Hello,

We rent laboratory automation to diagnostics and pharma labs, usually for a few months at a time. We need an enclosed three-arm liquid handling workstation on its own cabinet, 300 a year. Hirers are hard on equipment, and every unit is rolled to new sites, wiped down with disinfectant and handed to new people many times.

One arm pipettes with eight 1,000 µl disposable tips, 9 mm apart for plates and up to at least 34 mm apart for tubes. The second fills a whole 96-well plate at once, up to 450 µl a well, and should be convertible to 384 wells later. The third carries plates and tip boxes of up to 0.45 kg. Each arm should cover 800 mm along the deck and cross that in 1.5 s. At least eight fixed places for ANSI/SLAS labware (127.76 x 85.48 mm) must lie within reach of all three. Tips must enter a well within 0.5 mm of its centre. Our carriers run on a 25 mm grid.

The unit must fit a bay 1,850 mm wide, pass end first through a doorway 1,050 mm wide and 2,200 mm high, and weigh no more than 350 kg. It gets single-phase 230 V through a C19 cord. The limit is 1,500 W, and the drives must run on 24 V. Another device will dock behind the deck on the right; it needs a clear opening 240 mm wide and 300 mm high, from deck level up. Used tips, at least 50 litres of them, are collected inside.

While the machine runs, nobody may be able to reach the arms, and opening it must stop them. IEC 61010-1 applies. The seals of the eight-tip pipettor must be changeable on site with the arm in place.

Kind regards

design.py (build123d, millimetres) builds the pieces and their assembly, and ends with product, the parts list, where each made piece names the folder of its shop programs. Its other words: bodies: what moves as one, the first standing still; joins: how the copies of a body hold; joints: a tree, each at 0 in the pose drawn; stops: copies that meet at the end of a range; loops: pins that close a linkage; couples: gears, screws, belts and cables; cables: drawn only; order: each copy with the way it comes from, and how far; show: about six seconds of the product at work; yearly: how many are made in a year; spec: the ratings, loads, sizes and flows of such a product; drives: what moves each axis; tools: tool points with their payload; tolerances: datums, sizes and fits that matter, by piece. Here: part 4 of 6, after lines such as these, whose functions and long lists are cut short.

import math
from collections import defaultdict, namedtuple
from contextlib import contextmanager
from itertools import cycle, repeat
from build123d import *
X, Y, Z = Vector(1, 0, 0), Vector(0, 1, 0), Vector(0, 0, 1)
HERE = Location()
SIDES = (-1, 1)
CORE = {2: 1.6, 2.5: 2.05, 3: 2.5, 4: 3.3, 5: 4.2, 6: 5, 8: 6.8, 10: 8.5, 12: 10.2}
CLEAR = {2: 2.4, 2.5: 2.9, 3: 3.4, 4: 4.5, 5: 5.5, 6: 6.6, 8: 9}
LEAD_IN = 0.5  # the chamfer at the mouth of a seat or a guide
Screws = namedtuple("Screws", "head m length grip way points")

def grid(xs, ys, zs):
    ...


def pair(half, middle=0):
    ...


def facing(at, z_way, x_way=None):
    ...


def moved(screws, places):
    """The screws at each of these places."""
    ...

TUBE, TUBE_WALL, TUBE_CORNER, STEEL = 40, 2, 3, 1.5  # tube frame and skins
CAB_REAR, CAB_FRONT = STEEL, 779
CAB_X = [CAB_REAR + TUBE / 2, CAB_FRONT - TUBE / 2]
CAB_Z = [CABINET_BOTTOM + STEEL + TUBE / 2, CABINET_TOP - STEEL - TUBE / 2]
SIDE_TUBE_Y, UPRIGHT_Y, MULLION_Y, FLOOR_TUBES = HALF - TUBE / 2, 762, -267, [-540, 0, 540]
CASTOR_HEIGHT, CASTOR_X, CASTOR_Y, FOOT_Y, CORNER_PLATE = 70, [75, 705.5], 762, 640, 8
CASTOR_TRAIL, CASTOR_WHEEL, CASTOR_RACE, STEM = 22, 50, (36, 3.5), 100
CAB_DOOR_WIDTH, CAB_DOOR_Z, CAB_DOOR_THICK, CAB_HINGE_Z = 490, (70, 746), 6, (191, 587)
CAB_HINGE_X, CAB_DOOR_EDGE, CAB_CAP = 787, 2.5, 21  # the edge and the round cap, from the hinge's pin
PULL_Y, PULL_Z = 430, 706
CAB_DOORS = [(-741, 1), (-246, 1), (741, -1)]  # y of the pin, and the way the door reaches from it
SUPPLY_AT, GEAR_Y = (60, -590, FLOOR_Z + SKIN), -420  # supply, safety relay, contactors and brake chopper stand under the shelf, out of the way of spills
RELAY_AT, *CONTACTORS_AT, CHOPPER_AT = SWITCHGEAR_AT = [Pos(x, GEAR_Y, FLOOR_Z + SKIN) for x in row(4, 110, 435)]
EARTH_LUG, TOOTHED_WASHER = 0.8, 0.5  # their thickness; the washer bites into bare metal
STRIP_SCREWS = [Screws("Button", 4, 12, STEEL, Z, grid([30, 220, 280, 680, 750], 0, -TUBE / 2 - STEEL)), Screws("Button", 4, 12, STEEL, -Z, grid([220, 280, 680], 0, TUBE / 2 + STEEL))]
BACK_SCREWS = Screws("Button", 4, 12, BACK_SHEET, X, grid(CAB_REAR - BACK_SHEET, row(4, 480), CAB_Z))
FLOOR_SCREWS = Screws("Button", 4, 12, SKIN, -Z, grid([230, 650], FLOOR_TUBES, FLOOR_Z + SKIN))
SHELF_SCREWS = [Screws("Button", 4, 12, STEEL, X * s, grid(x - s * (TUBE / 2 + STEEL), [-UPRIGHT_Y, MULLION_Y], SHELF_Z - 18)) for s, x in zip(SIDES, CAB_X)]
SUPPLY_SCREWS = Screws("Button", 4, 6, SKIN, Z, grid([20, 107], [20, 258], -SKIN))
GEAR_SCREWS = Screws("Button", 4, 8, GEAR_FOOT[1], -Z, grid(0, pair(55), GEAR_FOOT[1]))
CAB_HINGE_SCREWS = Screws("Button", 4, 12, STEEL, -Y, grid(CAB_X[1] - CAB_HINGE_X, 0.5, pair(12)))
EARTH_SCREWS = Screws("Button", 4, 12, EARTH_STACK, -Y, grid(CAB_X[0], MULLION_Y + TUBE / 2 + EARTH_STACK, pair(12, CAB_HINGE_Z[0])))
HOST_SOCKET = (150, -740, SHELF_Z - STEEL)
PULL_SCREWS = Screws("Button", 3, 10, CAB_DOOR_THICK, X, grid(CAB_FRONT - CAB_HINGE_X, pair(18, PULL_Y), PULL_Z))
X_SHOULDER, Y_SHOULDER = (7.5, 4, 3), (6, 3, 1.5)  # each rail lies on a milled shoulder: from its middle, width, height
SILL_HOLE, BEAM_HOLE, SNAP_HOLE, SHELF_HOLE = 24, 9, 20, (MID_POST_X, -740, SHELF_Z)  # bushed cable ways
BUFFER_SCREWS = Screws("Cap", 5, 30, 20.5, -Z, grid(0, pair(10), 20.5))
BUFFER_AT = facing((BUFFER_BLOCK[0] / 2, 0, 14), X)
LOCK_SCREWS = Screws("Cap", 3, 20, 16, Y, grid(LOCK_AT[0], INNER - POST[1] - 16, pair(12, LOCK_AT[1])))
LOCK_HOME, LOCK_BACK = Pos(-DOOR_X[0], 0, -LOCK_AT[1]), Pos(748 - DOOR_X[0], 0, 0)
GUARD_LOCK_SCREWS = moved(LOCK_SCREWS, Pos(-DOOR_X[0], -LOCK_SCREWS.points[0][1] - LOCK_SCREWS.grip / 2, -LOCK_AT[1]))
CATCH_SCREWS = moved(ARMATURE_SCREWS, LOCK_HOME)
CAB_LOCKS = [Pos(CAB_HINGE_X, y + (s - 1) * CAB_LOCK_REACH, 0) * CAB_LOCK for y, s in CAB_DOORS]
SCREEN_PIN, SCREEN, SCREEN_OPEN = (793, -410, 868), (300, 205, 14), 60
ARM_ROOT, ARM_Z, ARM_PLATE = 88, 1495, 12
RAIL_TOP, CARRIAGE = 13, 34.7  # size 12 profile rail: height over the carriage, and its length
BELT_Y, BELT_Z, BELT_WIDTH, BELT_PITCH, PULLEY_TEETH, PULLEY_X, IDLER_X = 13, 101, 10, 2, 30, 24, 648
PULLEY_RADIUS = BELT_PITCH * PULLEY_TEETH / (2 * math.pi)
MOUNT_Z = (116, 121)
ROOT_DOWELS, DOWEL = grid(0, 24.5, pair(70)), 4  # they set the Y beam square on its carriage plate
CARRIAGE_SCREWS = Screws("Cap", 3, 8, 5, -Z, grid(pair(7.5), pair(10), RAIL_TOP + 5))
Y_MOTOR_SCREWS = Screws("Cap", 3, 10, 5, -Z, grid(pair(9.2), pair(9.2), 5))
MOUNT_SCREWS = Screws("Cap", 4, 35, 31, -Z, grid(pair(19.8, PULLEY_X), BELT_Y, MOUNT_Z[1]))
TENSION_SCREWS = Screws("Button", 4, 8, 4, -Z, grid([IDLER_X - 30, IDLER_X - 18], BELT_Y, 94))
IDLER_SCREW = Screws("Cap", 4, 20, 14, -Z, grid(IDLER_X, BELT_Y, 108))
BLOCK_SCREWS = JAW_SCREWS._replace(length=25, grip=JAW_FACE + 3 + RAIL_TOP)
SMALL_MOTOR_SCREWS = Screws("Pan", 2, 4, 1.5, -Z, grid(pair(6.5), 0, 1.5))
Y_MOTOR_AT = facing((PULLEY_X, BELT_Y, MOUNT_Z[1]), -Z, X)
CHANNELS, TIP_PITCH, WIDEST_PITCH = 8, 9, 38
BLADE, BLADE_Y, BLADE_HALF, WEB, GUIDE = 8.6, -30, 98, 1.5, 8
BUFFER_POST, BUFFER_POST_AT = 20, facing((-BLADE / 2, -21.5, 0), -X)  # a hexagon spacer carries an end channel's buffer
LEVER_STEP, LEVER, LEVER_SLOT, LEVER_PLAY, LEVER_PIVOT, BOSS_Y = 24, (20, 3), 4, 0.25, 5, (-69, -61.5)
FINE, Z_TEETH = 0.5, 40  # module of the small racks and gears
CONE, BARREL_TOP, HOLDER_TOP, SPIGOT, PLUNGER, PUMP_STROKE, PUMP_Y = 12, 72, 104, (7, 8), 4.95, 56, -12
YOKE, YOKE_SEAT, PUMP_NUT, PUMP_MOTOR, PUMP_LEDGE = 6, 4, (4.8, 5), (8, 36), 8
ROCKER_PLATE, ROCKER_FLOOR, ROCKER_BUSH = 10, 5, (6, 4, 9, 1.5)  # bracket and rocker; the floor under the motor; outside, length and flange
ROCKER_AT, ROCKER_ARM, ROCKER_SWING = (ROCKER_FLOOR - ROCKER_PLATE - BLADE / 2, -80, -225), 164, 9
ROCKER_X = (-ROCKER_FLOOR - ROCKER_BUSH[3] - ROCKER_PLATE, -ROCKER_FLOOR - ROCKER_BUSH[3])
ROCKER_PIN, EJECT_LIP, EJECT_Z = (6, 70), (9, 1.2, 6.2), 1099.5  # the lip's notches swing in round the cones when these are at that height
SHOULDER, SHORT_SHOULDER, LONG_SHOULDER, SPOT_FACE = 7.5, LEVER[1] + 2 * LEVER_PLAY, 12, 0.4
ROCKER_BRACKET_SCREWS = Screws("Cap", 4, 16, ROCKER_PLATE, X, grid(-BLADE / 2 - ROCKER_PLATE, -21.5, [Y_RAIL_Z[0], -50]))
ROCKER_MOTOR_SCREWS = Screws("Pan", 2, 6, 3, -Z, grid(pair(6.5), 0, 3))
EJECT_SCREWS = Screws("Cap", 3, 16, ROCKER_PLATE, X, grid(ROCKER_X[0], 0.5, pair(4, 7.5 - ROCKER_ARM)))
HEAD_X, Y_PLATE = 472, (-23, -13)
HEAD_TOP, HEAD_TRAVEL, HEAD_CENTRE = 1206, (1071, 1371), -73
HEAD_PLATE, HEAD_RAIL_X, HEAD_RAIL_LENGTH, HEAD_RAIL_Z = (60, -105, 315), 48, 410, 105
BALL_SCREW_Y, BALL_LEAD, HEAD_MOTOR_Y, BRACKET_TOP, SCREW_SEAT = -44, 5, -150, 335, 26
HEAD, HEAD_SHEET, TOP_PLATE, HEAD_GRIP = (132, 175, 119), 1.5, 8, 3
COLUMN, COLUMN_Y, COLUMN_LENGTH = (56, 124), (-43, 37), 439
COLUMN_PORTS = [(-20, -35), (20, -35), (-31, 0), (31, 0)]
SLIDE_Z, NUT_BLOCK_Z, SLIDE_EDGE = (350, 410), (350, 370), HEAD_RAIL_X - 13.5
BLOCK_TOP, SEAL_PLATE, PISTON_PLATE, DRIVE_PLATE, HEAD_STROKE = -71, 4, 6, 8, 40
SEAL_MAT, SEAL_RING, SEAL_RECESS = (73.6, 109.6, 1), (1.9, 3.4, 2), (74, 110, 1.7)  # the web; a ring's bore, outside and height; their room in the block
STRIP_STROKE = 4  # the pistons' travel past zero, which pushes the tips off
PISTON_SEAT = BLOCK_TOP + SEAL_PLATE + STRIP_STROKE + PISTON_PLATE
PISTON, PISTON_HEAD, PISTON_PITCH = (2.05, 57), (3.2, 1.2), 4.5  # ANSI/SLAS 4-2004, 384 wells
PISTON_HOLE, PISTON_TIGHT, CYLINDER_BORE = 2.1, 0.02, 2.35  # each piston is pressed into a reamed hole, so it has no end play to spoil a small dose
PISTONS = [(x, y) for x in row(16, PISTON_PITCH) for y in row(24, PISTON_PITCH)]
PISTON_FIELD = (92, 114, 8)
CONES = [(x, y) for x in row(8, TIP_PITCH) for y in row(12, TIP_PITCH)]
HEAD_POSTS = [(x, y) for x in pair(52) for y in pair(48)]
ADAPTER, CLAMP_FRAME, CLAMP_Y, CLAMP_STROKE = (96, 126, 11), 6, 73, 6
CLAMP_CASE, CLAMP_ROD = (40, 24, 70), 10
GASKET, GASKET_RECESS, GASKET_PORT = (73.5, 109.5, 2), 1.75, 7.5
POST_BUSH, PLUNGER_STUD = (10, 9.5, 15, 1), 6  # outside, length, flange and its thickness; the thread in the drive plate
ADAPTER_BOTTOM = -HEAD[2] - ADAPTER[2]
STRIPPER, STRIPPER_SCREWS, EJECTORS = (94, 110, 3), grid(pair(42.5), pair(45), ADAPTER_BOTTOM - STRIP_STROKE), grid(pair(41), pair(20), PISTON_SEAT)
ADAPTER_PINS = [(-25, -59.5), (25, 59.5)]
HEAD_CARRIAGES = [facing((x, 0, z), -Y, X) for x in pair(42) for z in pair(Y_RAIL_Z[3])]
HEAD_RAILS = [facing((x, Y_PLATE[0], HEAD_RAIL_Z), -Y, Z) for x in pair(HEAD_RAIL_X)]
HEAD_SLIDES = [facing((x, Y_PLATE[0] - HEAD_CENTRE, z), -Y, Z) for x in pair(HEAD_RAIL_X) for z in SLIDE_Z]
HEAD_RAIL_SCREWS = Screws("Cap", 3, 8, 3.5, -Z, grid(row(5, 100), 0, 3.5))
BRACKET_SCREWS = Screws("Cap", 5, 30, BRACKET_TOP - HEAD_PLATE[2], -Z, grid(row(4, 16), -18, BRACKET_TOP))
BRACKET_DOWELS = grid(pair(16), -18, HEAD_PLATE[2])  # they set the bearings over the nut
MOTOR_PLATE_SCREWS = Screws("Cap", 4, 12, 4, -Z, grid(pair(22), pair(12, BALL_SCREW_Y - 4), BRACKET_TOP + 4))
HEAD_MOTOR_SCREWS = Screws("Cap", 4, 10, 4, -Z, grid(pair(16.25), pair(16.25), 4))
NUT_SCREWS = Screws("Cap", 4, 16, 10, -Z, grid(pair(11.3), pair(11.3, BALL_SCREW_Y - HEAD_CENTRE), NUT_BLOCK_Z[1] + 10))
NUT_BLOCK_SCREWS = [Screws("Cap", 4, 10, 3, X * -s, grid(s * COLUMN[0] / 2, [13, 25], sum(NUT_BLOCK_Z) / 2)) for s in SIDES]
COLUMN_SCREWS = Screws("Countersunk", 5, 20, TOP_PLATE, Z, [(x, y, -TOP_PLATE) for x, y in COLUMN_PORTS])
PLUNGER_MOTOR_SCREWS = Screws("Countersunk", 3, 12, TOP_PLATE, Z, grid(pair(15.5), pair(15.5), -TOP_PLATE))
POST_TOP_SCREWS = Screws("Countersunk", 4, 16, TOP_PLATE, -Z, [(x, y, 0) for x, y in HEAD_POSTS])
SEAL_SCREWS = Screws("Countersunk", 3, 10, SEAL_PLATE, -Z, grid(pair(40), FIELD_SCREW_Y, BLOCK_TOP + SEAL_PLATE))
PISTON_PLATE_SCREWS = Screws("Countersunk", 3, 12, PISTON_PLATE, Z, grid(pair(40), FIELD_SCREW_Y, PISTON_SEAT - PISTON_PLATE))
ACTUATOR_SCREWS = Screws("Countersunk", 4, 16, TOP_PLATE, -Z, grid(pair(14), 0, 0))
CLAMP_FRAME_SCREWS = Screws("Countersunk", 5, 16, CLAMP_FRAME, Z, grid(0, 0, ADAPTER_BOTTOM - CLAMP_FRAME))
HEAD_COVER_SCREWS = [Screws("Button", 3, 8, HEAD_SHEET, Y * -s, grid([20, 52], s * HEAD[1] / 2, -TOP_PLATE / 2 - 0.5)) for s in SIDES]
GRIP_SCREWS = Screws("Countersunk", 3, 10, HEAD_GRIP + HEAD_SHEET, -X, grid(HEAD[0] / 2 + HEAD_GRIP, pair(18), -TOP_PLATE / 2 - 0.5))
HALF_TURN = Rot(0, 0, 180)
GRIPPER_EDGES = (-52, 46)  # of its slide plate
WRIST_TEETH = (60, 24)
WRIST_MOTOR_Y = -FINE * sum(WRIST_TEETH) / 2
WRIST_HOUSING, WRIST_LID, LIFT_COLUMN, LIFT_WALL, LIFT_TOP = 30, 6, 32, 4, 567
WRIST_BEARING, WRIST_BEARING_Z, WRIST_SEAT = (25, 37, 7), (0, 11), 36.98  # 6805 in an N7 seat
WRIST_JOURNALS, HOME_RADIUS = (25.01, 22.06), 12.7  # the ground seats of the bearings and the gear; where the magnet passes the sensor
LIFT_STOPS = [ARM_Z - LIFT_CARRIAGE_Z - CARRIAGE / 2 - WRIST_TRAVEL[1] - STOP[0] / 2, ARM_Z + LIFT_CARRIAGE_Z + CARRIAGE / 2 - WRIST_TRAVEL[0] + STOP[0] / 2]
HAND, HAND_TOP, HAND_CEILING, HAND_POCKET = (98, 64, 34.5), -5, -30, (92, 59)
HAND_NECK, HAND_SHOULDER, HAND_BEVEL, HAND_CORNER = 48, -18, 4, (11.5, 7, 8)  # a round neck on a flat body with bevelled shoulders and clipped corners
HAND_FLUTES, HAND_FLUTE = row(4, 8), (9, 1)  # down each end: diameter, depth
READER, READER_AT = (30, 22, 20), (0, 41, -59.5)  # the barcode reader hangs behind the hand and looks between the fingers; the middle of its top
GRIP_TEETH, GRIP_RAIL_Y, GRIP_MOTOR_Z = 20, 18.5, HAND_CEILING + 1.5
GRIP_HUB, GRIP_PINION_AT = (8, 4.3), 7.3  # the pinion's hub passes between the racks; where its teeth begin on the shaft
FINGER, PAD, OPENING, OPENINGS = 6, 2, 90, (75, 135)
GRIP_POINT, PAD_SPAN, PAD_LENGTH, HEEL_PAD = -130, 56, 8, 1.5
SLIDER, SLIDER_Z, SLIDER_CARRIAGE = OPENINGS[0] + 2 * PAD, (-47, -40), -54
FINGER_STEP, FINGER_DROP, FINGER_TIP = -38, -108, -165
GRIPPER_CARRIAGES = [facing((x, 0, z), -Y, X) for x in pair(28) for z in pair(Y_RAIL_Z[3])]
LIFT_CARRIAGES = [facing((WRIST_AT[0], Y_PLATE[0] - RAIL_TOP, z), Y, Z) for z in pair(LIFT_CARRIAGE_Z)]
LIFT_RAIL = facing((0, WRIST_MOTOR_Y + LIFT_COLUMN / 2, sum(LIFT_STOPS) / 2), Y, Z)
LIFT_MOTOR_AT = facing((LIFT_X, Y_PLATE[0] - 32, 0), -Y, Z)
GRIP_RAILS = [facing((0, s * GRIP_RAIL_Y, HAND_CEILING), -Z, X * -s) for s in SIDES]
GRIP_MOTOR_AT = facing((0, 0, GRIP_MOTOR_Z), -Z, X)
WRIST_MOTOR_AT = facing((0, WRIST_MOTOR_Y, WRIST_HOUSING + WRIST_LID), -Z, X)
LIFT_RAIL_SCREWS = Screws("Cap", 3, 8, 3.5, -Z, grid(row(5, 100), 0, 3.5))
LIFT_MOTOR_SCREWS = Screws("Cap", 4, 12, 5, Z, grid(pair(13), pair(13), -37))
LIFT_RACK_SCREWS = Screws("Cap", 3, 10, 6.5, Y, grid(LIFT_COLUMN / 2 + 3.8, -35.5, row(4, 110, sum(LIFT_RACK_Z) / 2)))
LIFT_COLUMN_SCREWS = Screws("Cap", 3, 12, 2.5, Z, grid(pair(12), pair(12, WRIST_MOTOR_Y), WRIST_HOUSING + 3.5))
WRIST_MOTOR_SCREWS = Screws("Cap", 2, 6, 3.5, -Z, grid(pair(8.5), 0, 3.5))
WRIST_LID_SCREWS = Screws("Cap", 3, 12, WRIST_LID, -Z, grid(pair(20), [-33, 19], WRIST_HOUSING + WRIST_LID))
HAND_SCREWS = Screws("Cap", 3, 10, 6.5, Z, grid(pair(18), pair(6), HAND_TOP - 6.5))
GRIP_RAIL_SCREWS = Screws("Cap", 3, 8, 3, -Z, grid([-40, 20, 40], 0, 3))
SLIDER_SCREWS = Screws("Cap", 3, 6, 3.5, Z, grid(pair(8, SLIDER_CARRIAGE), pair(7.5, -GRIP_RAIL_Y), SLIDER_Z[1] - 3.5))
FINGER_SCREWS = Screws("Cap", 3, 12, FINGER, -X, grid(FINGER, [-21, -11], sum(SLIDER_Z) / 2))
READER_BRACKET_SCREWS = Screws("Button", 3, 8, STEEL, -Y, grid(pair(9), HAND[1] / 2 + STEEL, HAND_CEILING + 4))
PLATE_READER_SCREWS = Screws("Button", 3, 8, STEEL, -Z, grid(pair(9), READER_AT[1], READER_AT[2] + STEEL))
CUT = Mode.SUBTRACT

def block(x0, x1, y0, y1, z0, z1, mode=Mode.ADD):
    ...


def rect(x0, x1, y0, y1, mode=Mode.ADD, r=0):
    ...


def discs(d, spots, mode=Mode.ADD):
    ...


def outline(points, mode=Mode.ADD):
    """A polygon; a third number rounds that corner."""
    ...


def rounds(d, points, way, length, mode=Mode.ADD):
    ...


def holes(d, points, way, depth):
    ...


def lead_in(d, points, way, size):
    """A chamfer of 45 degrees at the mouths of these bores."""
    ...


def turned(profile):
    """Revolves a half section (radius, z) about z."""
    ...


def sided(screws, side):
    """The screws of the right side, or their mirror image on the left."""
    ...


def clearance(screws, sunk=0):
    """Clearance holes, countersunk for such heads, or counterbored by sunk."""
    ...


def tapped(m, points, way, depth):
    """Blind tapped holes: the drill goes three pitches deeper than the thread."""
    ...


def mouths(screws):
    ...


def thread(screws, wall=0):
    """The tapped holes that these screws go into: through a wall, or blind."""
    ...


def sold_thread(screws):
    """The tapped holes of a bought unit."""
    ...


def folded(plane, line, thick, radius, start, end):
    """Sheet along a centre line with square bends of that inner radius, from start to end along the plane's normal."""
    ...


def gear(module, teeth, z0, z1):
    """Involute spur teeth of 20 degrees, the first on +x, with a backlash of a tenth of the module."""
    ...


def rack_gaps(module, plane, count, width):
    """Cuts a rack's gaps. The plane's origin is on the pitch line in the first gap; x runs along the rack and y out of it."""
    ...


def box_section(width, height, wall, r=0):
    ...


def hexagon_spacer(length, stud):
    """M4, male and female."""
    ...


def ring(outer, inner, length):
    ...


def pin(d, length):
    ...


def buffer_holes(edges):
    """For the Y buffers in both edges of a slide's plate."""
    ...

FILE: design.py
def make_plunger_yoke():
    with BuildPart() as yoke:
        with BuildSketch(Plane.XY.offset(HOLDER_TOP)):
            with Locations((0, PUMP_Y / 2)):
                SlotCenterToCenter(-PUMP_Y, 8.4, rotation=90)
            discs(YOKE_SEAT, [(0, 0)], CUT)
            discs(4.4, [(0, PUMP_Y)], CUT)
        extrude(amount=YOKE)
        holes(PUMP_NUT[0] - 0.04, [(0, PUMP_Y, HOLDER_TOP)], Z, PUMP_NUT[1])
        lead_in(PUMP_NUT[0] - 0.04, [(0, PUMP_Y, HOLDER_TOP)], Z, 0.3)
    return yoke.part


def make_pump_motor():
    """Its nose screws into the holder's ledge from below.."""
    r, end = PUMP_MOTOR[0] / 2, -PUMP_LEDGE - PUMP_MOTOR[1]
    with BuildPart() as case:
        turned([(0, end), (r, end), (r, -PUMP_LEDGE), (3, -PUMP_LEDGE), (3, -0.5), (1.53, -0.5), (1.53, -10), (0, -10)])
    return case.part


def make_pump_screw():
    top = PUMP_STROKE + PUMP_NUT[1]
    with BuildPart() as screw:
        turned([(0, -9.9), (1.5, -9.9), (1.5, top), (2.1, top), (2.1, top + 2), (0, top + 2)])
    return screw.part


def make_pump_nut():
    return ring(PUMP_NUT[0], 3, PUMP_NUT[1])


def make_spread_lever():
    """Along x about its pivot."""
    (width, thick), near = LEVER, math.hypot(TIP_PITCH, LEVER_STEP) - 2
    far = [n * math.hypot(WIDEST_PITCH, LEVER_STEP) + 1 for n in (LEVER_PIVOT - 1, CHANNELS - LEVER_PIVOT)]
    with BuildPart() as lever:
        with BuildSketch():
            outline([p for s, end in zip(SIDES, far) for p in ((s * (end - 40), -s * width / 2), (s * (end + 7), -s * 6, 5), (s * (end + 7), s * 6, 5), (s * (end - 40), s * width / 2))])
            discs(LEVER_SLOT, [(0, 0)], CUT)
            for s, end in zip(SIDES, far):
                with Locations((s * (near + end) / 2, 0)):
                    SlotCenterToCenter(end - near, LEVER_SLOT, mode=CUT)
        extrude(amount=thick)
    return lever.part


def make_buffer_post():
    return hexagon_spacer(BUFFER_POST, 6)


def shoulder_screw(length):
    with BuildPart() as screw:
        turned([(0, -4), (1.5, -4), (1.5, 0), (1.98, 0), (1.98, length), (3.25, length), (3.25, length + 2.5), (0, length + 2.5)])
    return screw.part


def make_shoulder_screw():
    return shoulder_screw(SHOULDER)


def make_short_shoulder_screw():
    return shoulder_screw(SHORT_SHOULDER)


def make_long_shoulder_screw():
    return shoulder_screw(LONG_SHOULDER)


ROCKER_MOTOR = facing(ROCKER_AT, -X, Z)
ROCKER_GUIDE = Pos(ROCKER_AT) * facing((SPOT_FACE - ROCKER_FLOOR, *ROCKER_PIN), -X)


def make_rocker_bracket():
    x, y, z = ROCKER_AT
    with BuildPart() as bracket:
        with BuildSketch(Plane.YZ.offset(-BLADE / 2)):
            outline([(-13.5, -43, 3), (-30, -43, 3), (-30, -100, 6), (y - 11, -150, 10), (y - 11, z - 12, 8), (y + 11, z - 12, 8), (y + 11, -160, 8), (-13.5, -116, 8)])
            discs(ROCKER_BUSH[0], [(y, z)], CUT)
        extrude(amount=-ROCKER_PLATE)
        holes(17, [ROCKER_AT], X, ROCKER_PLATE)
        holes(7.2, [ROCKER_AT], -X, 1.2)
        holes(5.5, [ROCKER_GUIDE.position], -X, SPOT_FACE)
        tapped(3, [ROCKER_GUIDE.position], X, 5)
        clearance(ROCKER_BRACKET_SCREWS)
        clearance(moved(ROCKER_MOTOR_SCREWS, ROCKER_MOTOR), ROCKER_FLOOR)
    return bracket.part


def make_rocker_bush():
    """Takes the tips' pull off the gearbox.."""
    d, length, flange, thick = ROCKER_BUSH
    with BuildPart() as bush:
        turned([(1.52, thick - length), (d / 2, thick - length), (d / 2, 0), (flange / 2, 0), (flange / 2, thick), (1.52, thick)])
    return bush.part

def make_eject_rocker():
    """Its origin is on the motor's face. The slot in its tail ends the swing, and the screw's head there keeps it from tilting."""
    y, z = ROCKER_PIN
    with BuildPart() as rocker:
        with BuildSketch(Plane.YZ.offset(ROCKER_X[0])):
            outline([(6, 20, 10), (y + 19, z - 12, 8), (y + 19, z + 8, 8), (y - 8, z + 8, 7), (-7, 7, 10), (-7, -30, 8), (-12, -40, 8), (-12, -135, 8), (-6, -140, 3),
                     (-6, -ROCKER_ARM - 3, 4), (5, -ROCKER_ARM - 3, 4), (5, -112, 3), (-3, -108, 3), (-3, -88, 3), (6, -84, 3)])
            discs(3, [(0, 0)], CUT)
            SlotArc(Edge.make_three_point_arc(*[Vector(y, z).rotate(Axis.Z, -a) for a in (0, ROCKER_SWING / 2, ROCKER_SWING)]), 4.2, mode=CUT)
        extrude(amount=ROCKER_X[1] - ROCKER_X[0])
        holes(2.5, [(ROCKER_X[1] - 3, 0, 0)], -Y, 8)
        clearance(EJECT_SCREWS)
    return rocker.part


def make_eject_bar():
    """Each notch bears on half of a tip's rim."""
    (edge, thick, notch), low = EJECT_LIP, -ROCKER_ARM
    cones = [(k * TIP_PITCH - ROCKER_AT[0], edge, low) for k in range(CHANNELS)]
    with BuildPart() as bar:
        with BuildSketch(Plane.YZ.offset(ROCKER_X[1])):
            outline([(-3, low), (edge, low), (edge, low + thick), (4, low + thick), (4, low + 15), (-3, low + 15)])
        extrude(amount=cones[-1][0] + 6 - ROCKER_X[1])
        holes(notch, cones, Z, thick)
        thread(EJECT_SCREWS)
    return bar.part


# ================================================================ multichannel head
def make_head_plate():
    """The rails' seats and shoulders and the top edge, which carries the screw's bearings, are milled in one set-up.."""
    half, low, high = HEAD_PLATE
    with BuildPart() as plate:
        with BuildSketch(Plane.XZ.offset(-Y_PLATE[0])):
            rect(-half, half, low, high, r=4)
            rect(-32, 32, 130, 285, CUT, 12)
        extrude(amount=Y_PLATE[0] - Y_PLATE[1])
        (near, wide, proud), ends = Y_SHOULDER, pair(HEAD_RAIL_LENGTH / 2, HEAD_RAIL_Z)
        for s in SIDES:
            block(s * (HEAD_RAIL_X + near), s * (HEAD_RAIL_X + near + wide), Y_PLATE[0], Y_PLATE[0] - proud, *ends)
        holes(DOWEL, BRACKET_DOWELS, -Z, 9)
        clearance(moved(CARRIAGE_SCREWS, HEAD_CARRIAGES), 5)
        thread(moved(HEAD_RAIL_SCREWS, HEAD_RAILS), 10)
        thread(BLOCK_SCREWS, 10)
        buffer_holes(pair(half))
        thread(BRACKET_SCREWS)
    return plate.part


def make_bearing_bracket(chamfered=True):
    with BuildPart() as bracket:
        with BuildSketch(Plane.XY.offset(HEAD_PLATE[2])):
            rect(-31, 31, BALL_SCREW_Y - 24, Y_PLATE[1], r=5)
            discs(22, [(0, BALL_SCREW_Y)], CUT)
        extrude(amount=BRACKET_TOP - HEAD_PLATE[2])
        holes(SCREW_SEAT, [(0, BALL_SCREW_Y, BRACKET_TOP)], -Z, 16)  # two 7000 bearings, back to back
        if chamfered:
            lead_in(SCREW_SEAT, [(0, BALL_SCREW_Y, BRACKET_TOP)], -Z, LEAD_IN)
        clearance(BRACKET_SCREWS)
        holes(DOWEL, BRACKET_DOWELS, Z, BRACKET_TOP - HEAD_PLATE[2])
        thread(MOTOR_PLATE_SCREWS)
    return bracket.part


def make_motor_plate():
    """Clamps the bearings' outer rings."""
    with BuildPart() as plate:
        with BuildSketch(Plane.XY.offset(BRACKET_TOP)):
            rect(-29, 29, HEAD_MOTOR_Y - 26, BALL_SCREW_Y + 18, r=6)
            discs(22, [(0, BALL_SCREW_Y)], CUT)
            with Locations((0, HEAD_MOTOR_Y)):
                SlotCenterToCenter(3, 26.5, rotation=90, mode=CUT)
                with Locations(*[p[:2] for p in HEAD_MOTOR_SCREWS.points]):
                    SlotCenterToCenter(3, CLEAR[4], rotation=90, mode=CUT)
        extrude(amount=4)
        clearance(MOTOR_PLATE_SCREWS)
    return plate.part


SCREW_END = HEAD_TRAVEL[0] - ARM_Z + NUT_BLOCK_Z[0] - 10  # where the nut lands on the screw's collar


def make_ball_screw():
    seat = BRACKET_TOP - 16
    with BuildPart() as screw:
        turned([(0, SCREW_END - 3), (7, SCREW_END - 3), (7, SCREW_END), (6, SCREW_END), (6, seat), (5, seat), (5, BRACKET_TOP + 9), (4, BRACKET_TOP + 9), (4, BRACKET_TOP + 26), (0, BRACKET_TOP + 26)])
        block(3.5, 5, -4, 4, BRACKET_TOP + 10, BRACKET_TOP + 26, CUT)
    return screw.part


def make_ball_nut():
    top = NUT_BLOCK_Z[1]
    with BuildPart() as nut:
        turned([(6, top - 30), (12, top - 30), (12, top), (20, top), (20, top + 10), (6, top + 10)])
        block(-20, 20, -15, 15, top - 30, top + 10, Mode.INTERSECT)
        clearance(moved(NUT_SCREWS, Pos(0, HEAD_CENTRE - BALL_SCREW_Y, 0)))
    return nut.part


def make_screw_bearing_inner():
    return ring(15, 10, 8)


def make_screw_bearing_outer():
    return ring(SCREW_SEAT, 15.06, 8)


def make_bearing_nut():
    return ring(16, 10, 7)


def make_nut_block():
    y = BALL_SCREW_Y - HEAD_CENTRE
    with BuildPart() as nut_block:
        with BuildSketch(Plane.XY.offset(NUT_BLOCK_Z[0])):
            rect(-25, 25, 7, y + 16.5, r=2)
            discs(24, [(0, y)], CUT)
        extrude(amount=NUT_BLOCK_Z[1] - NUT_BLOCK_Z[0])
        thread(NUT_SCREWS)
        for screws in NUT_BLOCK_SCREWS:
            thread(screws)
    return nut_block.part


def make_head_column():
    """Both flanges are milled in one plane; the front carriages lie against a shoulder."""
    (narrow, wide), (y0, y1) = [v / 2 for v in COLUMN], COLUMN_Y
    with BuildPart() as column:
        with BuildSketch():
            outline([(-wide, y1), (-wide, y1 - 5), (-narrow, y1 - 5), (-narrow, y0, 4), (narrow, y0, 4), (narrow, y1 - 5), (wide, y1 - 5), (wide, y1), (narrow - 3, y1), (narrow - 3, y0 + 3), (3 - narrow, y0 + 3), (3 - narrow, y1)])
            discs(11, COLUMN_PORTS)
            rect(SLIDE_EDGE - Y_SHOULDER[1], SLIDE_EDGE, y1, y1 + Y_SHOULDER[2])
            for s in SIDES:
                rect(s * 14.5, s * 26, y0 + 2, COLUMN_PORTS[0][1])
                rect(s * (narrow - 1), s * 31, -5.5, 5.5)
            discs(CORE[5], COLUMN_PORTS, CUT)
        extrude(amount=COLUMN_LENGTH)
        thread(COLUMN_SCREWS)
        for screws in (moved(SLIDE_SCREWS, HEAD_SLIDES), *NUT_BLOCK_SCREWS):
            clearance(screws)
        holes(5.5, [(0, y0, 14)], Y, 3)  # cable way
    return column.part


SLIDE_SCREWS = Screws("Button", 3, 8, 5, -Z, grid(pair(7.5), pair(10), RAIL_TOP + 5))
ACTUATORS = [Pos(0, y, 0) for y in pair(CLAMP_Y)]
COVER_PLACES = [HERE, HALF_TURN]


def make_head_top():
    with BuildPart() as plate:
        with BuildSketch():
            RectangleRounded(HEAD[0] - 2 * HEAD_SHEET, HEAD[1] - 2 * HEAD_SHEET, 3)
            Circle(11, mode=CUT)
            discs(4.5, [(0, y) for y in pair(CLAMP_Y)], CUT)  # the clamp actuators' leads
        extrude(amount=-TOP_PLATE)
        for screws in (COLUMN_SCREWS, PLUNGER_MOTOR_SCREWS, POST_TOP_SCREWS, moved(ACTUATOR_SCREWS, ACTUATORS)):
            clearance(screws)
        for screws in HEAD_COVER_SCREWS:
            for at in COVER_PLACES:
                thread(moved(screws, at))
        thread(GRIP_SCREWS)
    return plate.part


def make_head_cover():
    """One half; the other is the same, turned about z."""
    t, x, y = HEAD_SHEET, (HEAD[0] - HEAD_SHEET) / 2, (HEAD[1] - HEAD_SHEET) / 2
    with BuildPart() as cover:
        folded(Plane.XY, [(0.3, -y), (x, -y), (x, y), (0.3, y)], t, t, -HEAD[2], 0)
        for screws in HEAD_COVER_SCREWS:
            clearance(screws)
        holes(CLEAR[3], GRIP_SCREWS.points, -X, GRIP_SCREWS.grip)
    return cover.part


def make_head_grip():
    with BuildPart() as grip:
        with BuildSketch(Plane.YZ.offset(HEAD[0] / 2)):
            outline([(-46, 20, 2), (0, -60, 3), (46, 20, 2)])
        extrude(amount=HEAD_GRIP)
        clearance(GRIP_SCREWS)
    return grip.part


def ejector_holes(z, thick):
    holes(3.2, [(x, y, z) for x, y, _ in EJECTORS], Z, thick)


def make_cylinder_block():
    with BuildPart() as cylinders:
        pierced((120, 120, 5), -HEAD[2], HEAD[2] + BLOCK_TOP, CYLINDER_BORE)
        with BuildSketch(Plane.XY.offset(BLOCK_TOP)):
            RectangleRounded(*SEAL_RECESS[:2], 3.2)
        extrude(amount=-SEAL_RECESS[2], mode=CUT)
        ejector_holes(-HEAD[2], HEAD[2] + BLOCK_TOP)
        thread(SEAL_SCREWS)
        tapped(5, [(x, y, BLOCK_TOP) for x, y in HEAD_POSTS], -Z, 9.5)
    return cylinders.part


def pierced(size, z, thick, d):
    """A plate (length, width, corner) with a hole for each piston."""
    with BuildSketch(Plane.XY.offset(z)) as plate:
        RectangleRounded(*size)
    bores = [Wire.make_circle(d / 2, Plane((x, y, z))) for x, y in PISTONS]
    extrude(Face(plate.sketch.wire(), bores), thick, dir=Z, clean=False)


def seal_rings(z):
    bore, outside, _ = SEAL_RING
    with BuildSketch() as section:
        Circle(outside / 2)
        Circle(bore / 2, mode=CUT)
    return [Pos(x, y, z) * section.face() for x, y in PISTONS]


def make_seal_mat():
    """EPDM of 40 Shore.."""
    (length, width, web), (bore, _, high) = SEAL_MAT, SEAL_RING
    with BuildPart() as mat:
        pierced((length, width, 3), 0, web, bore)
        extrude(seal_rings(web), high - web, dir=Z, clean=False)
    return mat.part


def make_seal_plate():
    with BuildPart() as plate:
        pierced(PISTON_FIELD, BLOCK_TOP, SEAL_PLATE, CYLINDER_BORE)
        ejector_holes(BLOCK_TOP, SEAL_PLATE)
        clearance(SEAL_SCREWS)
    return plate.part


def make_piston_plate():
    with BuildPart() as plate:
        pierced(PISTON_FIELD, PISTON_SEAT - PISTON_PLATE, PISTON_PLATE, PISTON_HOLE)
        ejector_holes(PISTON_SEAT - PISTON_PLATE, PISTON_PLATE)
        clearance(PISTON_PLATE_SCREWS)
    return plate.part


def piston_flank():
    """What is ground: the shank, a lead-in and the seat under the head."""
    r, seat = PISTON[0] / 2, (PISTON_HOLE + PISTON_TIGHT) / 2
    return [(r, 0.5 - PISTON[1]), (r, 1 - PISTON_PLATE), (seat, 2 - PISTON_PLATE), (seat, 0)]


def make_piston():
    r, head, high = PISTON[0] / 2, PISTON_HEAD[0] / 2, PISTON_HEAD[1]
    with BuildPart() as piston:
        turned([(0, -PISTON[1]), (r - 0.2, -PISTON[1]), *piston_flank(), (head, 0), (head, high), (0, high)])
    return piston.part


def make_drive_plate():
    with BuildPart() as plate:
        with BuildSketch(Plane.XY.offset(PISTON_SEAT)):
            RectangleRounded(122, 114, 8)
            discs(POST_BUSH[0], HEAD_POSTS, CUT)
        extrude(amount=DRIVE_PLATE)
        lead_in(POST_BUSH[0], [(x, y, PISTON_SEAT + DRIVE_PLATE) for x, y in HEAD_POSTS], -Z, 0.5)
        with BuildSketch(Plane.XY.offset(PISTON_SEAT)):  # room for the pistons' heads
            RectangleRounded(74, 110, 4)
        extrude(amount=1.25, mode=CUT)
        holes(6.5, EJECTORS, Z, 3.05)
        thread(PISTON_PLATE_SCREWS, DRIVE_PLATE)
        holes(6, [(0, 0, PISTON_SEAT)], Z, DRIVE_PLATE)
    return plate.part


def make_ejector_pin():
    end = ADAPTER_BOTTOM - PISTON_SEAT
    with BuildPart() as ejector:
        turned([(0, end), (1.3, end), (1.5, end + 0.3), (1.5, 0), (3, 0), (3, 3), (0, 3)])
    return ejector.part


def make_post_bush():
    """Its flange seats on the drive plate, and ends the stroke against the head's top.."""
    d, length, flange, thick = POST_BUSH
    with BuildPart() as bush:
        turned([(4.025, thick - length), (d / 2 - 0.3, thick - length), (d / 2, thick - length + 0.5), (d / 2, 0), (flange / 2, 0), (flange / 2, thick), (4.025, thick)])
    return bush.part


def make_head_post():
    high = -TOP_PLATE - BLOCK_TOP
    with BuildPart() as guide:
        turned([(0, -8), (2, -8), (2.5, -7.5), (2.5, -1.6), (1.9, -1.6), (1.9, 0), (4, 0), (4, high - 0.5), (3.5, high), (0, high)])
        tapped(4, [(0, 0, high)], -Z, 9.5)
    return guide.part


def make_plunger_motor():
    with BuildPart() as case:
        with BuildSketch():
            RectangleRounded(42, 42, 5)
        extrude(amount=80)
        rounds(22, [(0, 0, 0)], -Z, 2)
        holes(8.06, [(0, 0, -2)], Z, 82)
        sold_thread(PLUNGER_MOTOR_SCREWS)
    return case.part


def make_plunger_screw():
    seat = PISTON_SEAT + DRIVE_PLATE
    with BuildPart() as screw:
        turned([(0, seat - PLUNGER_STUD), (3, seat - PLUNGER_STUD), (3, seat), (4, seat), (4, 75), (0, 75)])
    return screw.part


def make_clamp_actuator():
    with BuildPart() as case:
        block(*pair(CLAMP_CASE[0] / 2), *pair(CLAMP_CASE[1] / 2), -TOP_PLATE, -TOP_PLATE - CLAMP_CASE[2])
        holes(CLAMP_ROD + 2.1, [(0, 0, -50)], -Z, 4 + CLAMP_STROKE)
        holes(CLAMP_ROD + 0.06, [(0, 0, -20)], -Z, CLAMP_CASE[2])
        sold_thread(ACTUATOR_SCREWS)
    return case.part


def make_clamp_rod():
    r = CLAMP_ROD / 2
    with BuildPart() as rod:
        turned([(0, ADAPTER_BOTTOM), (r, ADAPTER_BOTTOM), (r, -54), (r + 1, -54), (r + 1, -50), (r, -50), (r, -25), (0, -25)])
        sold_thread(CLAMP_FRAME_SCREWS)
    return rod.part


def make_clamp_frame():
    """Open to the rear, so that the head drives onto an adapter in its rack."""
    with BuildPart() as frame:
        with BuildSketch(Plane.XY.offset(ADAPTER_BOTTOM)):
            RectangleRounded(116, 2 * CLAMP_Y + 20, 8)
            rect(-70, 49, -56.5, 56.5, CUT, 4)
            discs(3, ADAPTER_PINS, CUT)
        extrude(amount=-CLAMP_FRAME)
        clearance(moved(CLAMP_FRAME_SCREWS, ACTUATORS))
    return frame.part


def make_adapter_pin():
    return pin(3, 8)


def make_adapter():
    """96 cones at the 9 mm pitch of ANSI/SLAS 4-2004. Its rim lands on the block, with the gasket squeezed by an eighth."""
    top = -HEAD[2]
    with BuildPart() as adapter:
        with BuildSketch(Plane.XY.offset(ADAPTER_BOTTOM)):
            RectangleRounded(*ADAPTER[:2], 4)
            discs(3.5, CONES, CUT)
            discs(3.1, ADAPTER_PINS, CUT)
            discs(4.1, [p[:2] for p in STRIPPER_SCREWS], CUT)
        extrude(amount=ADAPTER[2])
        with BuildSketch(Plane.XY.offset(top)):
            RectangleRounded(GASKET[0] + 0.4, GASKET[1] + 0.4, 2.7)
        extrude(amount=-GASKET_RECESS, mode=CUT)
        holes(7, [(x, y, top) for x, y, _ in STRIPPER_SCREWS], -Z, ADAPTER[2] + STRIP_STROKE - SHOULDER)
        ejector_holes(ADAPTER_BOTTOM, ADAPTER[2])
    return adapter.part


def make_adapter_gasket():
    """Solid silicone of 30 Shore. Each port joins four cylinders to one cone, for 500 microlitres.."""
    with BuildPart() as gasket:
        with BuildSketch(Plane.XY.offset(-HEAD[2] - GASKET_RECESS)):
            RectangleRounded(*GASKET[:2], 2.5)
            with Locations(*CONES):
                RectangleRounded(GASKET_PORT, GASKET_PORT, 1, mode=CUT)
        extrude(amount=GASKET[2])
    return gasket.part


def make_stripper_plate():
    """Hangs on four shoulder screws. The tips lift it as they go on, and the ejector pins push it down again.."""
    with BuildPart() as plate:
        with BuildSketch(Plane.XY.offset(ADAPTER_BOTTOM - STRIP_STROKE)):
            RectangleRounded(*STRIPPER[:2], 4)
            discs(5.8, CONES, CUT)
            discs(3, [p[:2] for p in STRIPPER_SCREWS], CUT)
        extrude(amount=-STRIPPER[2])
    return plate.part


# ================================================================ gripper
def make_gripper_plate():
    rear, front = GRIPPER_EDGES
    with BuildPart() as plate:
        with BuildSketch(Plane.XZ.offset(-Y_PLATE[0])):
            outline([(rear, -92, 4), (front, -92, 4), (front, 92, 4), (16, 118, 4), (-28, 118, 4), (rear, 92, 4)])
        extrude(amount=Y_PLATE[0] - Y_PLATE[1])
        clearance(moved(CARRIAGE_SCREWS, GRIPPER_CARRIAGES), 5)
        clearance(moved(CARRIAGE_SCREWS, LIFT_CARRIAGES), 5)
        clearance(moved(LIFT_MOTOR_SCREWS, LIFT_MOTOR_AT), 5)
        thread(BLOCK_SCREWS, 10)
        buffer_holes(GRIPPER_EDGES)
    return plate.part


def make_lift_column():
    half, corners = LIFT_COLUMN / 2, [p[:2] for p in LIFT_COLUMN_SCREWS.points]
    with BuildPart() as column:
        with BuildSketch(Plane.XY.offset(WRIST_HOUSING + WRIST_LID)):
            with Locations((0, WRIST_MOTOR_Y)):
                box_section(LIFT_COLUMN, LIFT_COLUMN, LIFT_WALL, 1)
            for x, y in corners:
                rect(*pair(3, x), *pair(3, y))
            rect(half, half + 7.5, -29, -25)  # the rack's fin
            rect(-Y_SHOULDER[0], -Y_SHOULDER[0] - Y_SHOULDER[1], WRIST_MOTOR_Y + half, WRIST_MOTOR_Y + half + Y_SHOULDER[2])
            discs(CORE[3], corners, CUT)
        extrude(amount=LIFT_TOP - WRIST_HOUSING - WRIST_LID)
        thread(LIFT_COLUMN_SCREWS)
        thread(moved(LIFT_RAIL_SCREWS, LIFT_RAIL), LIFT_WALL)
        thread(LIFT_RACK_SCREWS, 4)
        holes(4, grid(0, WRIST_MOTOR_Y + half, LIFT_STOPS), -Y, LIFT_WALL)
        holes(8, [(-half, WRIST_MOTOR_Y, 115)], X, LIFT_WALL)  # cable way
    return column.part


def make_wrist_housing(chamfered=True):
    bore, (low, high), wide = WRIST_SEAT, WRIST_BEARING_Z, WRIST_BEARING[2]
    with BuildPart() as housing:
        with BuildSketch():
            rect(-24, 24, WRIST_MOTOR_Y - 17, 24, r=4)
            Circle(WRIST_BEARING[1] / 2 - 2, mode=CUT)
        extrude(amount=WRIST_HOUSING)
        holes(bore, [(0, 0, low), (0, 0, high)], Z, wide)
        with BuildSketch(Plane.XY.offset(high + wide)):  # the gears' room, through which the upper bearing drops free
            Circle(WRIST_BEARING[1] / 2 + 1)
            with Locations((0, WRIST_MOTOR_Y + 3)):
                SlotCenterToCenter(6, 16, rotation=90)
        extrude(amount=WRIST_HOUSING - high - wide, mode=CUT)
        if chamfered:
            lead_in(bore, [(0, 0, low)], Z, LEAD_IN)
            lead_in(bore, [(0, 0, high + wide)], -Z, LEAD_IN)
        thread(WRIST_LID_SCREWS)
    return housing.part


SENSOR_AT = (0, HOME_RADIUS, WRIST_HOUSING + WRIST_LID)


def make_wrist_lid():
    with BuildPart() as lid:
        with BuildSketch(Plane.XY.offset(WRIST_HOUSING)):
            rect(-24, 24, WRIST_MOTOR_Y - 17, 24, r=4)
            discs(7, [(0, WRIST_MOTOR_Y)], CUT)
            discs(18, [(0, 0)], CUT)  # the grip motor's end and its cable
        extrude(amount=WRIST_LID)
        holes(13.4, [WRIST_MOTOR_AT.position], -Z, 1.5)
        holes(CLEAR[3], LIFT_COLUMN_SCREWS.points, Z, LIFT_COLUMN_SCREWS.grip)
        holes(6, LIFT_COLUMN_SCREWS.points, -Z, 3.5)
        clearance(moved(WRIST_MOTOR_SCREWS, WRIST_MOTOR_AT), 2.5)
        clearance(WRIST_LID_SCREWS)
        holes(4, [SENSOR_AT], -Z, WRIST_LID)
    return lid.part


def make_home_sensor():
    with BuildPart() as sensor:
        turned([(0, -10.5), (2, -10.5), (2, 0), (3.5, 0), (3.5, 2), (2, 2), (2, 12), (0, 12)])
    return sensor.part


def make_home_magnet():
    with BuildPart() as magnet:
        rounds(2, [(0, 0, 0)], Z, 1)
    return magnet.part


def make_wrist_bearing_inner():
    return ring(28.8, WRIST_BEARING[0], WRIST_BEARING[2])


def make_wrist_bearing_outer():
    return ring(WRIST_BEARING[1], 28.86, WRIST_BEARING[2])


GEAR_Z, GEAR_BOSS = (WRIST_BEARING_Z[1] + WRIST_BEARING[2], 25), 0.6


def make_wrist_shaft():
    r, hub = [d / 2 for d in WRIST_JOURNALS]
    with BuildPart() as shaft:
        turned([(8.5, HAND_TOP), (23, HAND_TOP), (23, -1), (14, -1), (14, 0), (r, 0), (r, GEAR_Z[0] - 0.5), (r - 0.5, GEAR_Z[0]), (hub, GEAR_Z[0]), (hub, GEAR_Z[1] - 0.5), (10.7, GEAR_Z[1]), (8.5, GEAR_Z[1])])
        thread(HAND_SCREWS, 4)
    return shaft.part


def make_wrist_gear():
    with BuildPart() as wheel:
        gear(FINE, WRIST_TEETH[0], GEAR_Z[0] + GEAR_BOSS, GEAR_Z[1])
        rounds(28, [(0, 0, GEAR_Z[0])], Z, GEAR_BOSS)
        holes(22, [(0, 0, GEAR_Z[0])], Z, GEAR_Z[1] - GEAR_Z[0])
        holes(2.1, [(-HOME_RADIUS, 0, GEAR_Z[1])], -Z, 1.7)
    return wheel.part


def hand_outline(length, width, z):
    """The plan of the hand, or of its pocket."""
    x, y, (dx, dy, r) = length / 2, width / 2, (v - (HAND[1] - width) / 3 for v in HAND_CORNER)
    half = [(x - dx, -y), (x, dy - y), (x, y - dy), (x - dx, y)]
    with BuildSketch(Plane.XY.offset(z)) as plan:
        outline([(s * a, s * b, r) for s in SIDES for a, b in half])
    return plan.sketch


def make_gripper_body(bevelled=True):
    bottom, (flute, deep) = HAND_TOP - HAND[2], HAND_FLUTE
    with BuildPart() as body:
        extrude(hand_outline(*HAND[:2], bottom), HAND_SHOULDER - bottom)
        if bevelled:
            chamfer(body.faces().sort_by(Axis.Z)[-1].edges(), HAND_BEVEL)
        holes(flute, grid(pair((HAND[0] + flute) / 2 - deep), HAND_FLUTES, bottom), Z, HAND[2])
        rounds(HAND_NECK, [(0, 0, HAND_SHOULDER)], Z, HAND_TOP - HAND_SHOULDER)
        extrude(hand_outline(*HAND_POCKET, bottom), HAND_CEILING - bottom, mode=CUT)
        holes(17, [(0, 0, HAND_TOP)], -Z, HAND_TOP - GRIP_MOTOR_Z)
        holes(5, [(0, HAND_NECK / 2, (HAND_TOP + HAND_SHOULDER) / 2)], -Y, HAND_NECK / 2 - 8)  # the way of the reader's flat lead
        holes(7, [(0, 0, GRIP_MOTOR_Z)], -Z, 5)
        holes(3.5, [(0, -HAND[1] / 2, GRIP_MOTOR_Z - GRIP_PINION_AT + GRIP_HUB[1] / 2)], Y, (HAND[1] - HAND_POCKET[1]) / 2)  # the way to the pinion's set screw
        clearance(HAND_SCREWS, HAND[2])
        clearance(moved(SMALL_MOTOR_SCREWS, GRIP_MOTOR_AT))
        thread(moved(GRIP_RAIL_SCREWS, GRIP_RAILS))
        thread(READER_BRACKET_SCREWS)
    return body.part


def make_reader_bracket():
    (width, depth, _), y, z = READER, HAND[1] / 2 + STEEL / 2, READER_AT[2] + STEEL / 2
    with BuildPart() as bracket:
        folded(Plane.YZ, [(y, HAND_SHOULDER - HAND_BEVEL + 1), (y, z), (READER_AT[1] + depth / 2 - 2, z)], STEEL, STEEL, *pair(width / 2 - 1))
        clearance(READER_BRACKET_SCREWS)
        clearance(PLATE_READER_SCREWS)
    return bracket.part


def make_plate_reader():
    (width, depth, high), (_, y, z) = READER, READER_AT
    with BuildPart() as reader:
        with BuildSketch(Plane.XY.offset(z)):
            rect(*pair(width / 2), *pair(depth / 2, y), r=3)
        extrude(amount=-high)
        block(*pair(width / 2 - 5), *pair(1, y - depth / 2), z - high + 3, z - 7, CUT)
        sold_thread(PLATE_READER_SCREWS)
    return reader.part


GRIP_RADIUS = FINE * GRIP_TEETH / 2
SLIDER_TEETH = (-OPENING / 2 - PAD - 19 * math.pi * FINE, 33)  # the first gap, and their number

SLIDER_GAP = (SLIDER_TEETH[0], -GRIP_RADIUS, SLIDER_Z[1])


def make_finger_slider(teeth=True):
    """Its origin is the face that takes the finger. The rib's end stops it at the widest opening."""
    edge, rib_end = -GRIP_RADIUS + FINE, HAND_POCKET[0] / 2 - OPENINGS[1] / 2 - PAD
    with BuildPart() as slider:
        block(-SLIDER, 0, -30.5, edge - 2, *SLIDER_Z)
        block(-SLIDER, rib_end, -8.2, edge, SLIDER_Z[0], -33)
        clearance(SLIDER_SCREWS, 3.5)
        thread(FINGER_SCREWS)
        if teeth:
            rack_gaps(FINE, Plane(SLIDER_GAP, X, Z), SLIDER_TEETH[1], 16)
    return slider.part


def make_finger():
    top = SLIDER_Z[1]
    with BuildPart() as finger:
        with BuildSketch(Plane.YZ):
            outline([(26, top + 0.2, 1), (FINGER_STEP, top + 0.2, 3), (FINGER_STEP, FINGER_DROP + 11, 3), (FINGER_TIP, FINGER_DROP + 11, 2), (FINGER_TIP, FINGER_DROP, 2), (FINGER_STEP + 10, FINGER_DROP, 4), (FINGER_STEP + 10, top - 11, 3), (26, top - 11, 2)])
        extrude(amount=FINGER)
        clearance(FINGER_SCREWS)
        clearance(sided(FINGER_SCREWS, -1))
    return finger.part


def grip_pad(thick):
    """NBR of 40 Shore."""
    with BuildPart() as pad:
        with BuildSketch():
            RectangleRounded(PAD_LENGTH, 9, 1.5)
        extrude(amount=thick)
    return pad.part


def make_finger_pad():
    return grip_pad(PAD)


def make_heel_pad():
    return grip_pad(HEEL_PAD)


# ================================================================ where every copy lies, and the order in which it goes in
# Set screws, shoulder screws and all screws on the arms and the door's pivots go in with medium thread lock.
places, bodies, steps = defaultdict(list), defaultdict(list, frame=[]), [[]]
joins, joints, stops, couples, loops, drives, cables, tools = [], [], [], [], [], [], [], []
SCREW_KINDS = {}


def vec(v):
    return [round(c, 4) for c in Vector(v)]


def turn(at, way):
    return (at * Pos(way)).position - at.position


def spot(at, *point):
    return vec((at * Pos(*point)).position)


def lay(piece, where, body="frame"):
    """Names the next copies of a piece."""
    names = []
    for at in where if isinstance(where, list) else [where]:
        places[piece].append(at)
        names.append(f"{piece}-{len(places[piece])}")
    bodies[body] += names
    return names


def step(names, way=None, travel=60, **more):
    steps[-1].append({"put": names, **({"from": vec(way), "travel": travel} if way is not None else {}), **more})


def put(piece, where, body="frame", way=None, travel=60, **more):
    names = lay(piece, where, body)
    step(names, way, travel, **more)
    return names if isinstance(where, list) else names[0]


@contextmanager
def bench(name, way=None, travel=60, **more):
    """What is put inside is built aside, and then goes in as one."""
    steps.append([])
    yield
    built = steps.pop()
    steps[-1].append({"group": name, "steps": built})
    step(["@" + name], way, travel, **more)


def screw(screws, at=HERE, body="frame", out=None, then=()):
    """out: how far along its axis it starts; then: the moves that bring it there, from its place outward."""
    screws = moved(screws, at)
    piece, out = f"{screws.head} screw M{screws.m:g}x{screws.length:g}", out or screws.length + 3
    SCREW_KINDS[piece] = screws[:3]
    way = {"path": [vec(v) for v in (screws.way * -out, *then)]} if then else {"way": -screws.way, "travel": out}
    return put(piece, [facing(p, -screws.way) for p in screws.points], body, **way)


def rivet_nuts(screws, tubes, at=HERE):
    """The nuts for these screws, each set in its tube."""
    screws = moved(screws, at)
    for nut, tube in zip(put("Rivet nut", [facing(p, -screws.way) for p in mouths(screws)], way=-screws.way, travel=15), tubes):
        join(nut, tube, "crimp")


def earth_lugs(screws, toward):
    put("Toothed washer", [facing(p, -screws.way) for p in mouths(screws)], way=-screws.way, travel=15)
    put("Earth lug", [facing(p - screws.way * TOOTHED_WASHER, -screws.way, toward) for p in mouths(screws)], way=-screws.way, travel=15)
    screw(screws)


def join(a, b, how):
    for name in a if isinstance(a, list) else [a]:
        joins.append([name, b, how])


def joint(name, kind, on, moves, at, axis, reach=None, **more):
    joints.append({"name": name, "type": kind, "on": on, "moves": moves, "at": vec(at), "axis": vec(axis), **({"range": [round(v, 3) for v in reach]} if reach else {}), **more})


def stop(name, at, a, b):
    stops.append({"joint": name, "at": round(at, 3), "between": [a, b]})


def drive(name, by, rated, peak, speed, **more):
    drives.append({"joint": name, "by": by, "rated": rated, "peak": peak, "speed": speed, **more})


def motor(piece, at, body, rotor, phase=None):
    """A motor and its shaft, whose flat lies toward phase."""
    shaft = at if phase is None else facing(at.position, turn(at, Z), phase)
    names = lay(piece, at, body) + lay(piece + " shaft", shaft, rotor)
    return names, shaft


def set_screw(m, length, hub, z, flat, body):
    screw(Screws("Set", m, length, 0, -X, [(flat + length, 0, z)]), hub, body)


def meshed(toward, along, offset, module, teeth):
    """The way that a pinion's first tooth points, when its axis lies offset along the rack from a gap."""
    angle = -(offset % (math.pi * module)) / (module * teeth / 2)
    return toward * math.cos(angle) + along * math.sin(angle)


def rolls_on(rotor, name, on, at, toward, along, radius, wheel, rack, rack_moves=True):
    joint(rotor, "hinge", on, rotor, at, toward.cross(along))
    couples.append({"follows": rotor, "drive": name, "ratio": round(math.degrees(1 / radius), 4) * (1 if rack_moves else -1), "between": [wheel, rack]})


# ---------------------------------------------------------------- cabinet
def cabinet_hinges(y, s):
    return [Pos(CAB_HINGE_X, y, z) * Rot(90 - 90 * s, 0, 0) for z in CAB_HINGE_Z]


def castor(corner, at):
    fork, wheel, axle = f"{corner} castor", f"{corner} wheel", at * Pos(CASTOR_TRAIL, 0, CASTOR_WHEEL / 2 - CASTOR_HEIGHT) * Rot(90, 0, 0)
    step(lay("Castor stem", at) + lay("Castor fork", at, fork) + lay("Castor wheel", axle, wheel), -Z, STEM + 5)
    joint(fork, "hinge", "frame", fork, spot(at, 0, 0, -2 * CASTOR_RACE[1]), Z)
    joint(wheel, "hinge", fork, wheel, axle.position, turn(axle, Z))


def build_cabinet():
    low, high = CAB_Z
    along = lambda z: [Pos(CAB_X[0], 0, z), Pos(CAB_X[1], 0, z) * HALF_TURN]
    rails = [put("Long tube", along(low)[0])]
    sides = put("Lower side tube", [Pos(0, y, low) for y in pair(SIDE_TUBE_Y)], way=Z)
    cross = put("Floor tube", [Pos(0, y, low) for y in FLOOR_TUBES], way=Z)
    rails.append(put("Long tube", along(low)[1], way=Z))
    for rail in rails:
        join(sides + cross, rail, "weld")
    corners = []
    for k, (x, s) in enumerate((x, s) for x in CASTOR_X for s in SIDES):
        front = x > CASTOR_X[0]
        at = Pos(x, s * CASTOR_Y, CASTOR_HEIGHT) * Rot(0, 0, 180 * front)
        if (s < 0) != front:
            at = at * Pos(0, 0, CORNER_PLATE) * Rot(180, 0, 0)
        corners.append(put("Corner plate", at, way=-Z))
        join([rails[front], sides[s > 0]], corners[-1], "weld")
    posts = [put("Upright", [Pos(x, y, 0) * Rot(0, 0, 180 * (k == 0)) for y in (-UPRIGHT_Y, MULLION_Y, UPRIGHT_Y)], way=Z) for k, x in enumerate(CAB_X)]
    tops = put("Long tube", along(high), way=Z)
    upper = put("Upper side tube", [Pos(0, y, high) for y in pair(SIDE_TUBE_Y)], way=Z)
    for k in (0, 1):
        join(posts[k], rails[k], "weld")
        join(posts[k] + upper, tops[k], "weld")
    for screws, tubes, z in zip(STRIP_SCREWS, (sides, upper), CAB_Z):
        for tube, y in zip(tubes, pair(SIDE_TUBE_Y)):
            rivet_nuts(screws, repeat(tube), Pos(0, y, z))
    for screws, tubes in ((BACK_SCREWS, [rails[0], tops[0]]), (FLOOR_SCREWS, cross), (EARTH_SCREWS, posts[0][1:2]), *zip(SHELF_SCREWS, posts)):
        rivet_nuts(screws, cycle(tubes))
    for (y, s), tube in zip(CAB_DOORS, posts[1]):
        rivet_nuts(CAB_HINGE_SCREWS, repeat(tube), cabinet_hinges(y, s))
    earth_lugs(EARTH_SCREWS, X)
    for x in CASTOR_X:
        for s in SIDES:
            swapped = x > CASTOR_X[0] and s < 0  # at the front left the foot stands outside the castor
            castor_y, foot_y = (FOOT_Y, CASTOR_Y) if swapped else (CASTOR_Y, FOOT_Y)
            at = Pos(x, s * castor_y, CASTOR_HEIGHT) * Rot(0, 0, 180 if x == CASTOR_X[0] and s > 0 else -90 if not swapped and s < 0 else 90)
            castor(f"{'front' if x > CASTOR_X[0] else 'rear'} {'right' if s > 0 else 'left'}", at)
            with bench(f"foot at {x:g}, {s * foot_y:g}", -Z, 70):
                put("Levelling foot", Pos(x, s * foot_y, 0))
                put("Lock nut", facing((x, s * foot_y, CASTOR_HEIGHT), -Z), way=Z, travel=STEM)
            put("Lock nut", [Pos(x, s * y, CASTOR_HEIGHT + CORNER_PLATE) for y in (castor_y, foot_y)], way=Z, travel=STEM)
    with bench("floor", path=[[0, 0, 90], [0, -1500, 0]]):
        floor = put("Cabinet floor", HERE)
        put("Power supply", Pos(SUPPLY_AT), way=Z)
        screw(SUPPLY_SCREWS, Pos(SUPPLY_AT))
        put("Safety relay", RELAY_AT, way=Z)
        put("Contactor", CONTACTORS_AT, way=Z)
        put("Brake chopper", CHOPPER_AT, way=Z)
        screw(GEAR_SCREWS, SWITCHGEAR_AT)
    screw(FLOOR_SCREWS)
    shelf = put("Shelf", HERE, way=-Y, travel=650)
    join(put("Short bush", Pos(SHELF_HOLE), way=Z, travel=15), shelf, "press")
    for screws in SHELF_SCREWS:
        screw(screws)
    put("Host socket", facing(HOST_SOCKET, -Z), way=-Z, travel=30)
    put("Button nut", Pos(HOST_SOCKET) * Pos(0, 0, STEEL), way=Z, travel=30)
    put("Cabinet back", HERE, way=-X)
    screw(BACK_SCREWS)
    for s, hand in zip(SIDES, ("Left", "Right")):
        for strip in ("rear", "middle", "corner"):
            put(f"{hand} {strip} strip", HERE, way=Y * s, travel=100)
        for screws, z in zip(STRIP_SCREWS, CAB_Z):
            screw(screws, Pos(0, s * SIDE_TUBE_Y, z))
    return tops[1], floor


def guard_lock(at):
    put("Door lock", at * LOCK_HOME * Pos(0, -LOCK_SCREWS.grip / 2, 0), way=turn(at, -Y))
    screw(GUARD_LOCK_SCREWS, at)


def build_cabinet_doors(lintel):
    for n, (y, s) in enumerate(CAB_DOORS, 1):
        body, pin_at = f"cabinet door {n}", Pos(CAB_HINGE_X, y, 0)
        for at in cabinet_hinges(y, s):
            leaf, arm = lay("Cabinet hinge leaf", at) + lay("Cabinet hinge arm", at, body)
            step([leaf, arm], Y * s)
            screw(CAB_HINGE_SCREWS, at, out=50, then=[X * 80])
        guard_lock(CAB_LOCKS[n - 1])
        over = HERE if s > 0 else Pos(2 * (CAB_FRONT - CAB_HINGE_X) + CAB_DOOR_THICK, 0, 0) * HALF_TURN
        shift = Pos(0, (s - 1) * PULL_Y, 0)
        with bench(body, X):
            door = put("Cabinet door", pin_at * over, body)
            put("Door pull", pin_at * shift, body, X)
            screw(PULL_SCREWS, pin_at * shift, body)
            put("Lock armature", CAB_LOCKS[n - 1] * LOCK_HOME, body, -X)
            screw(CATCH_SCREWS, CAB_LOCKS[n - 1], body)
        put("Hinge cap", [facing((CAB_FRONT + CAB_DOOR_THICK, y + s * CAB_CAP, z), X) for z in CAB_HINGE_Z], body, X)
        joint(body, "hinge", "frame", body, (CAB_HINGE_X, y, CAB_HINGE_Z[0]), Z * -s, (0, 90), holds_by="hand", **({"after": {"screen": SCREEN_OPEN}} if n == 1 else {}))
        stop(body, 0, door, lintel)
        stop(body, 90, door, leaf)


# ---------------------------------------------------------------- arms
def belt_drive(name, at, body):
    """A Y servo at the root, the idler at the front, and the belt round both."""
    rotor, idle, up = f"{name} pulley", f"{name} idler", turn(at, Z)
    with bench(f"{name} drive", up):
        put("Motor bridge", at, body)
        by, shaft = motor("Y servo", at * Y_MOTOR_AT, body, rotor, Y)
        step(by, up)
        screw(Y_MOTOR_SCREWS, at * Y_MOTOR_AT, body)
        hub = shaft * Pos(0, 0, MOUNT_Z[1] - BELT_Z)
        pulley = put("Pulley", hub, rotor, -up)
        set_screw(4, 4, hub, -10, 3.5, rotor)
    screw(MOUNT_SCREWS, at, body)
    put("Tension plate", at, body, up)
    screw(TENSION_SCREWS, at, body)
    front = at * Pos(IDLER_X, BELT_Y, BELT_Z)
    idler = lay("Idler", front, idle)
    step(idler + lay("Idler sleeve", front, body), up)
    screw(IDLER_SCREW, at, body)
    belt = put("Y belt", at * Pos(PULLEY_X, BELT_Y, BELT_Z), body, in_place="wound")
    joint(rotor, "hinge", body, rotor, hub.position, Z)
    joint(idle, "hinge", body, idle, front.position, Z)
    couples.append({"follows": idle, "drive": rotor, "between": [idler[0], pulley], "belt": belt})
    return by, pulley, belt


def belt_pulls(name, belt_drive, clamp, speed=700, **more):
    by, pulley, belt = belt_drive
    couples.append({"follows": f"{name} pulley", "drive": name, "ratio": round(math.degrees(1 / PULLEY_RADIUS), 4), "between": [pulley, clamp], "belt": belt})
    drive(name, by, 57, 150, speed, **more)


def x_buffer(at, body):
    with bench(f"buffer {len(places['X buffer']) + 1}", turn(at, Z)):
        put("Buffer block", at, body)
        rubber = put("X buffer", at * BUFFER_AT, body, turn(at, X), 20)
    screw(BUFFER_SCREWS, at, body)
    return rubber
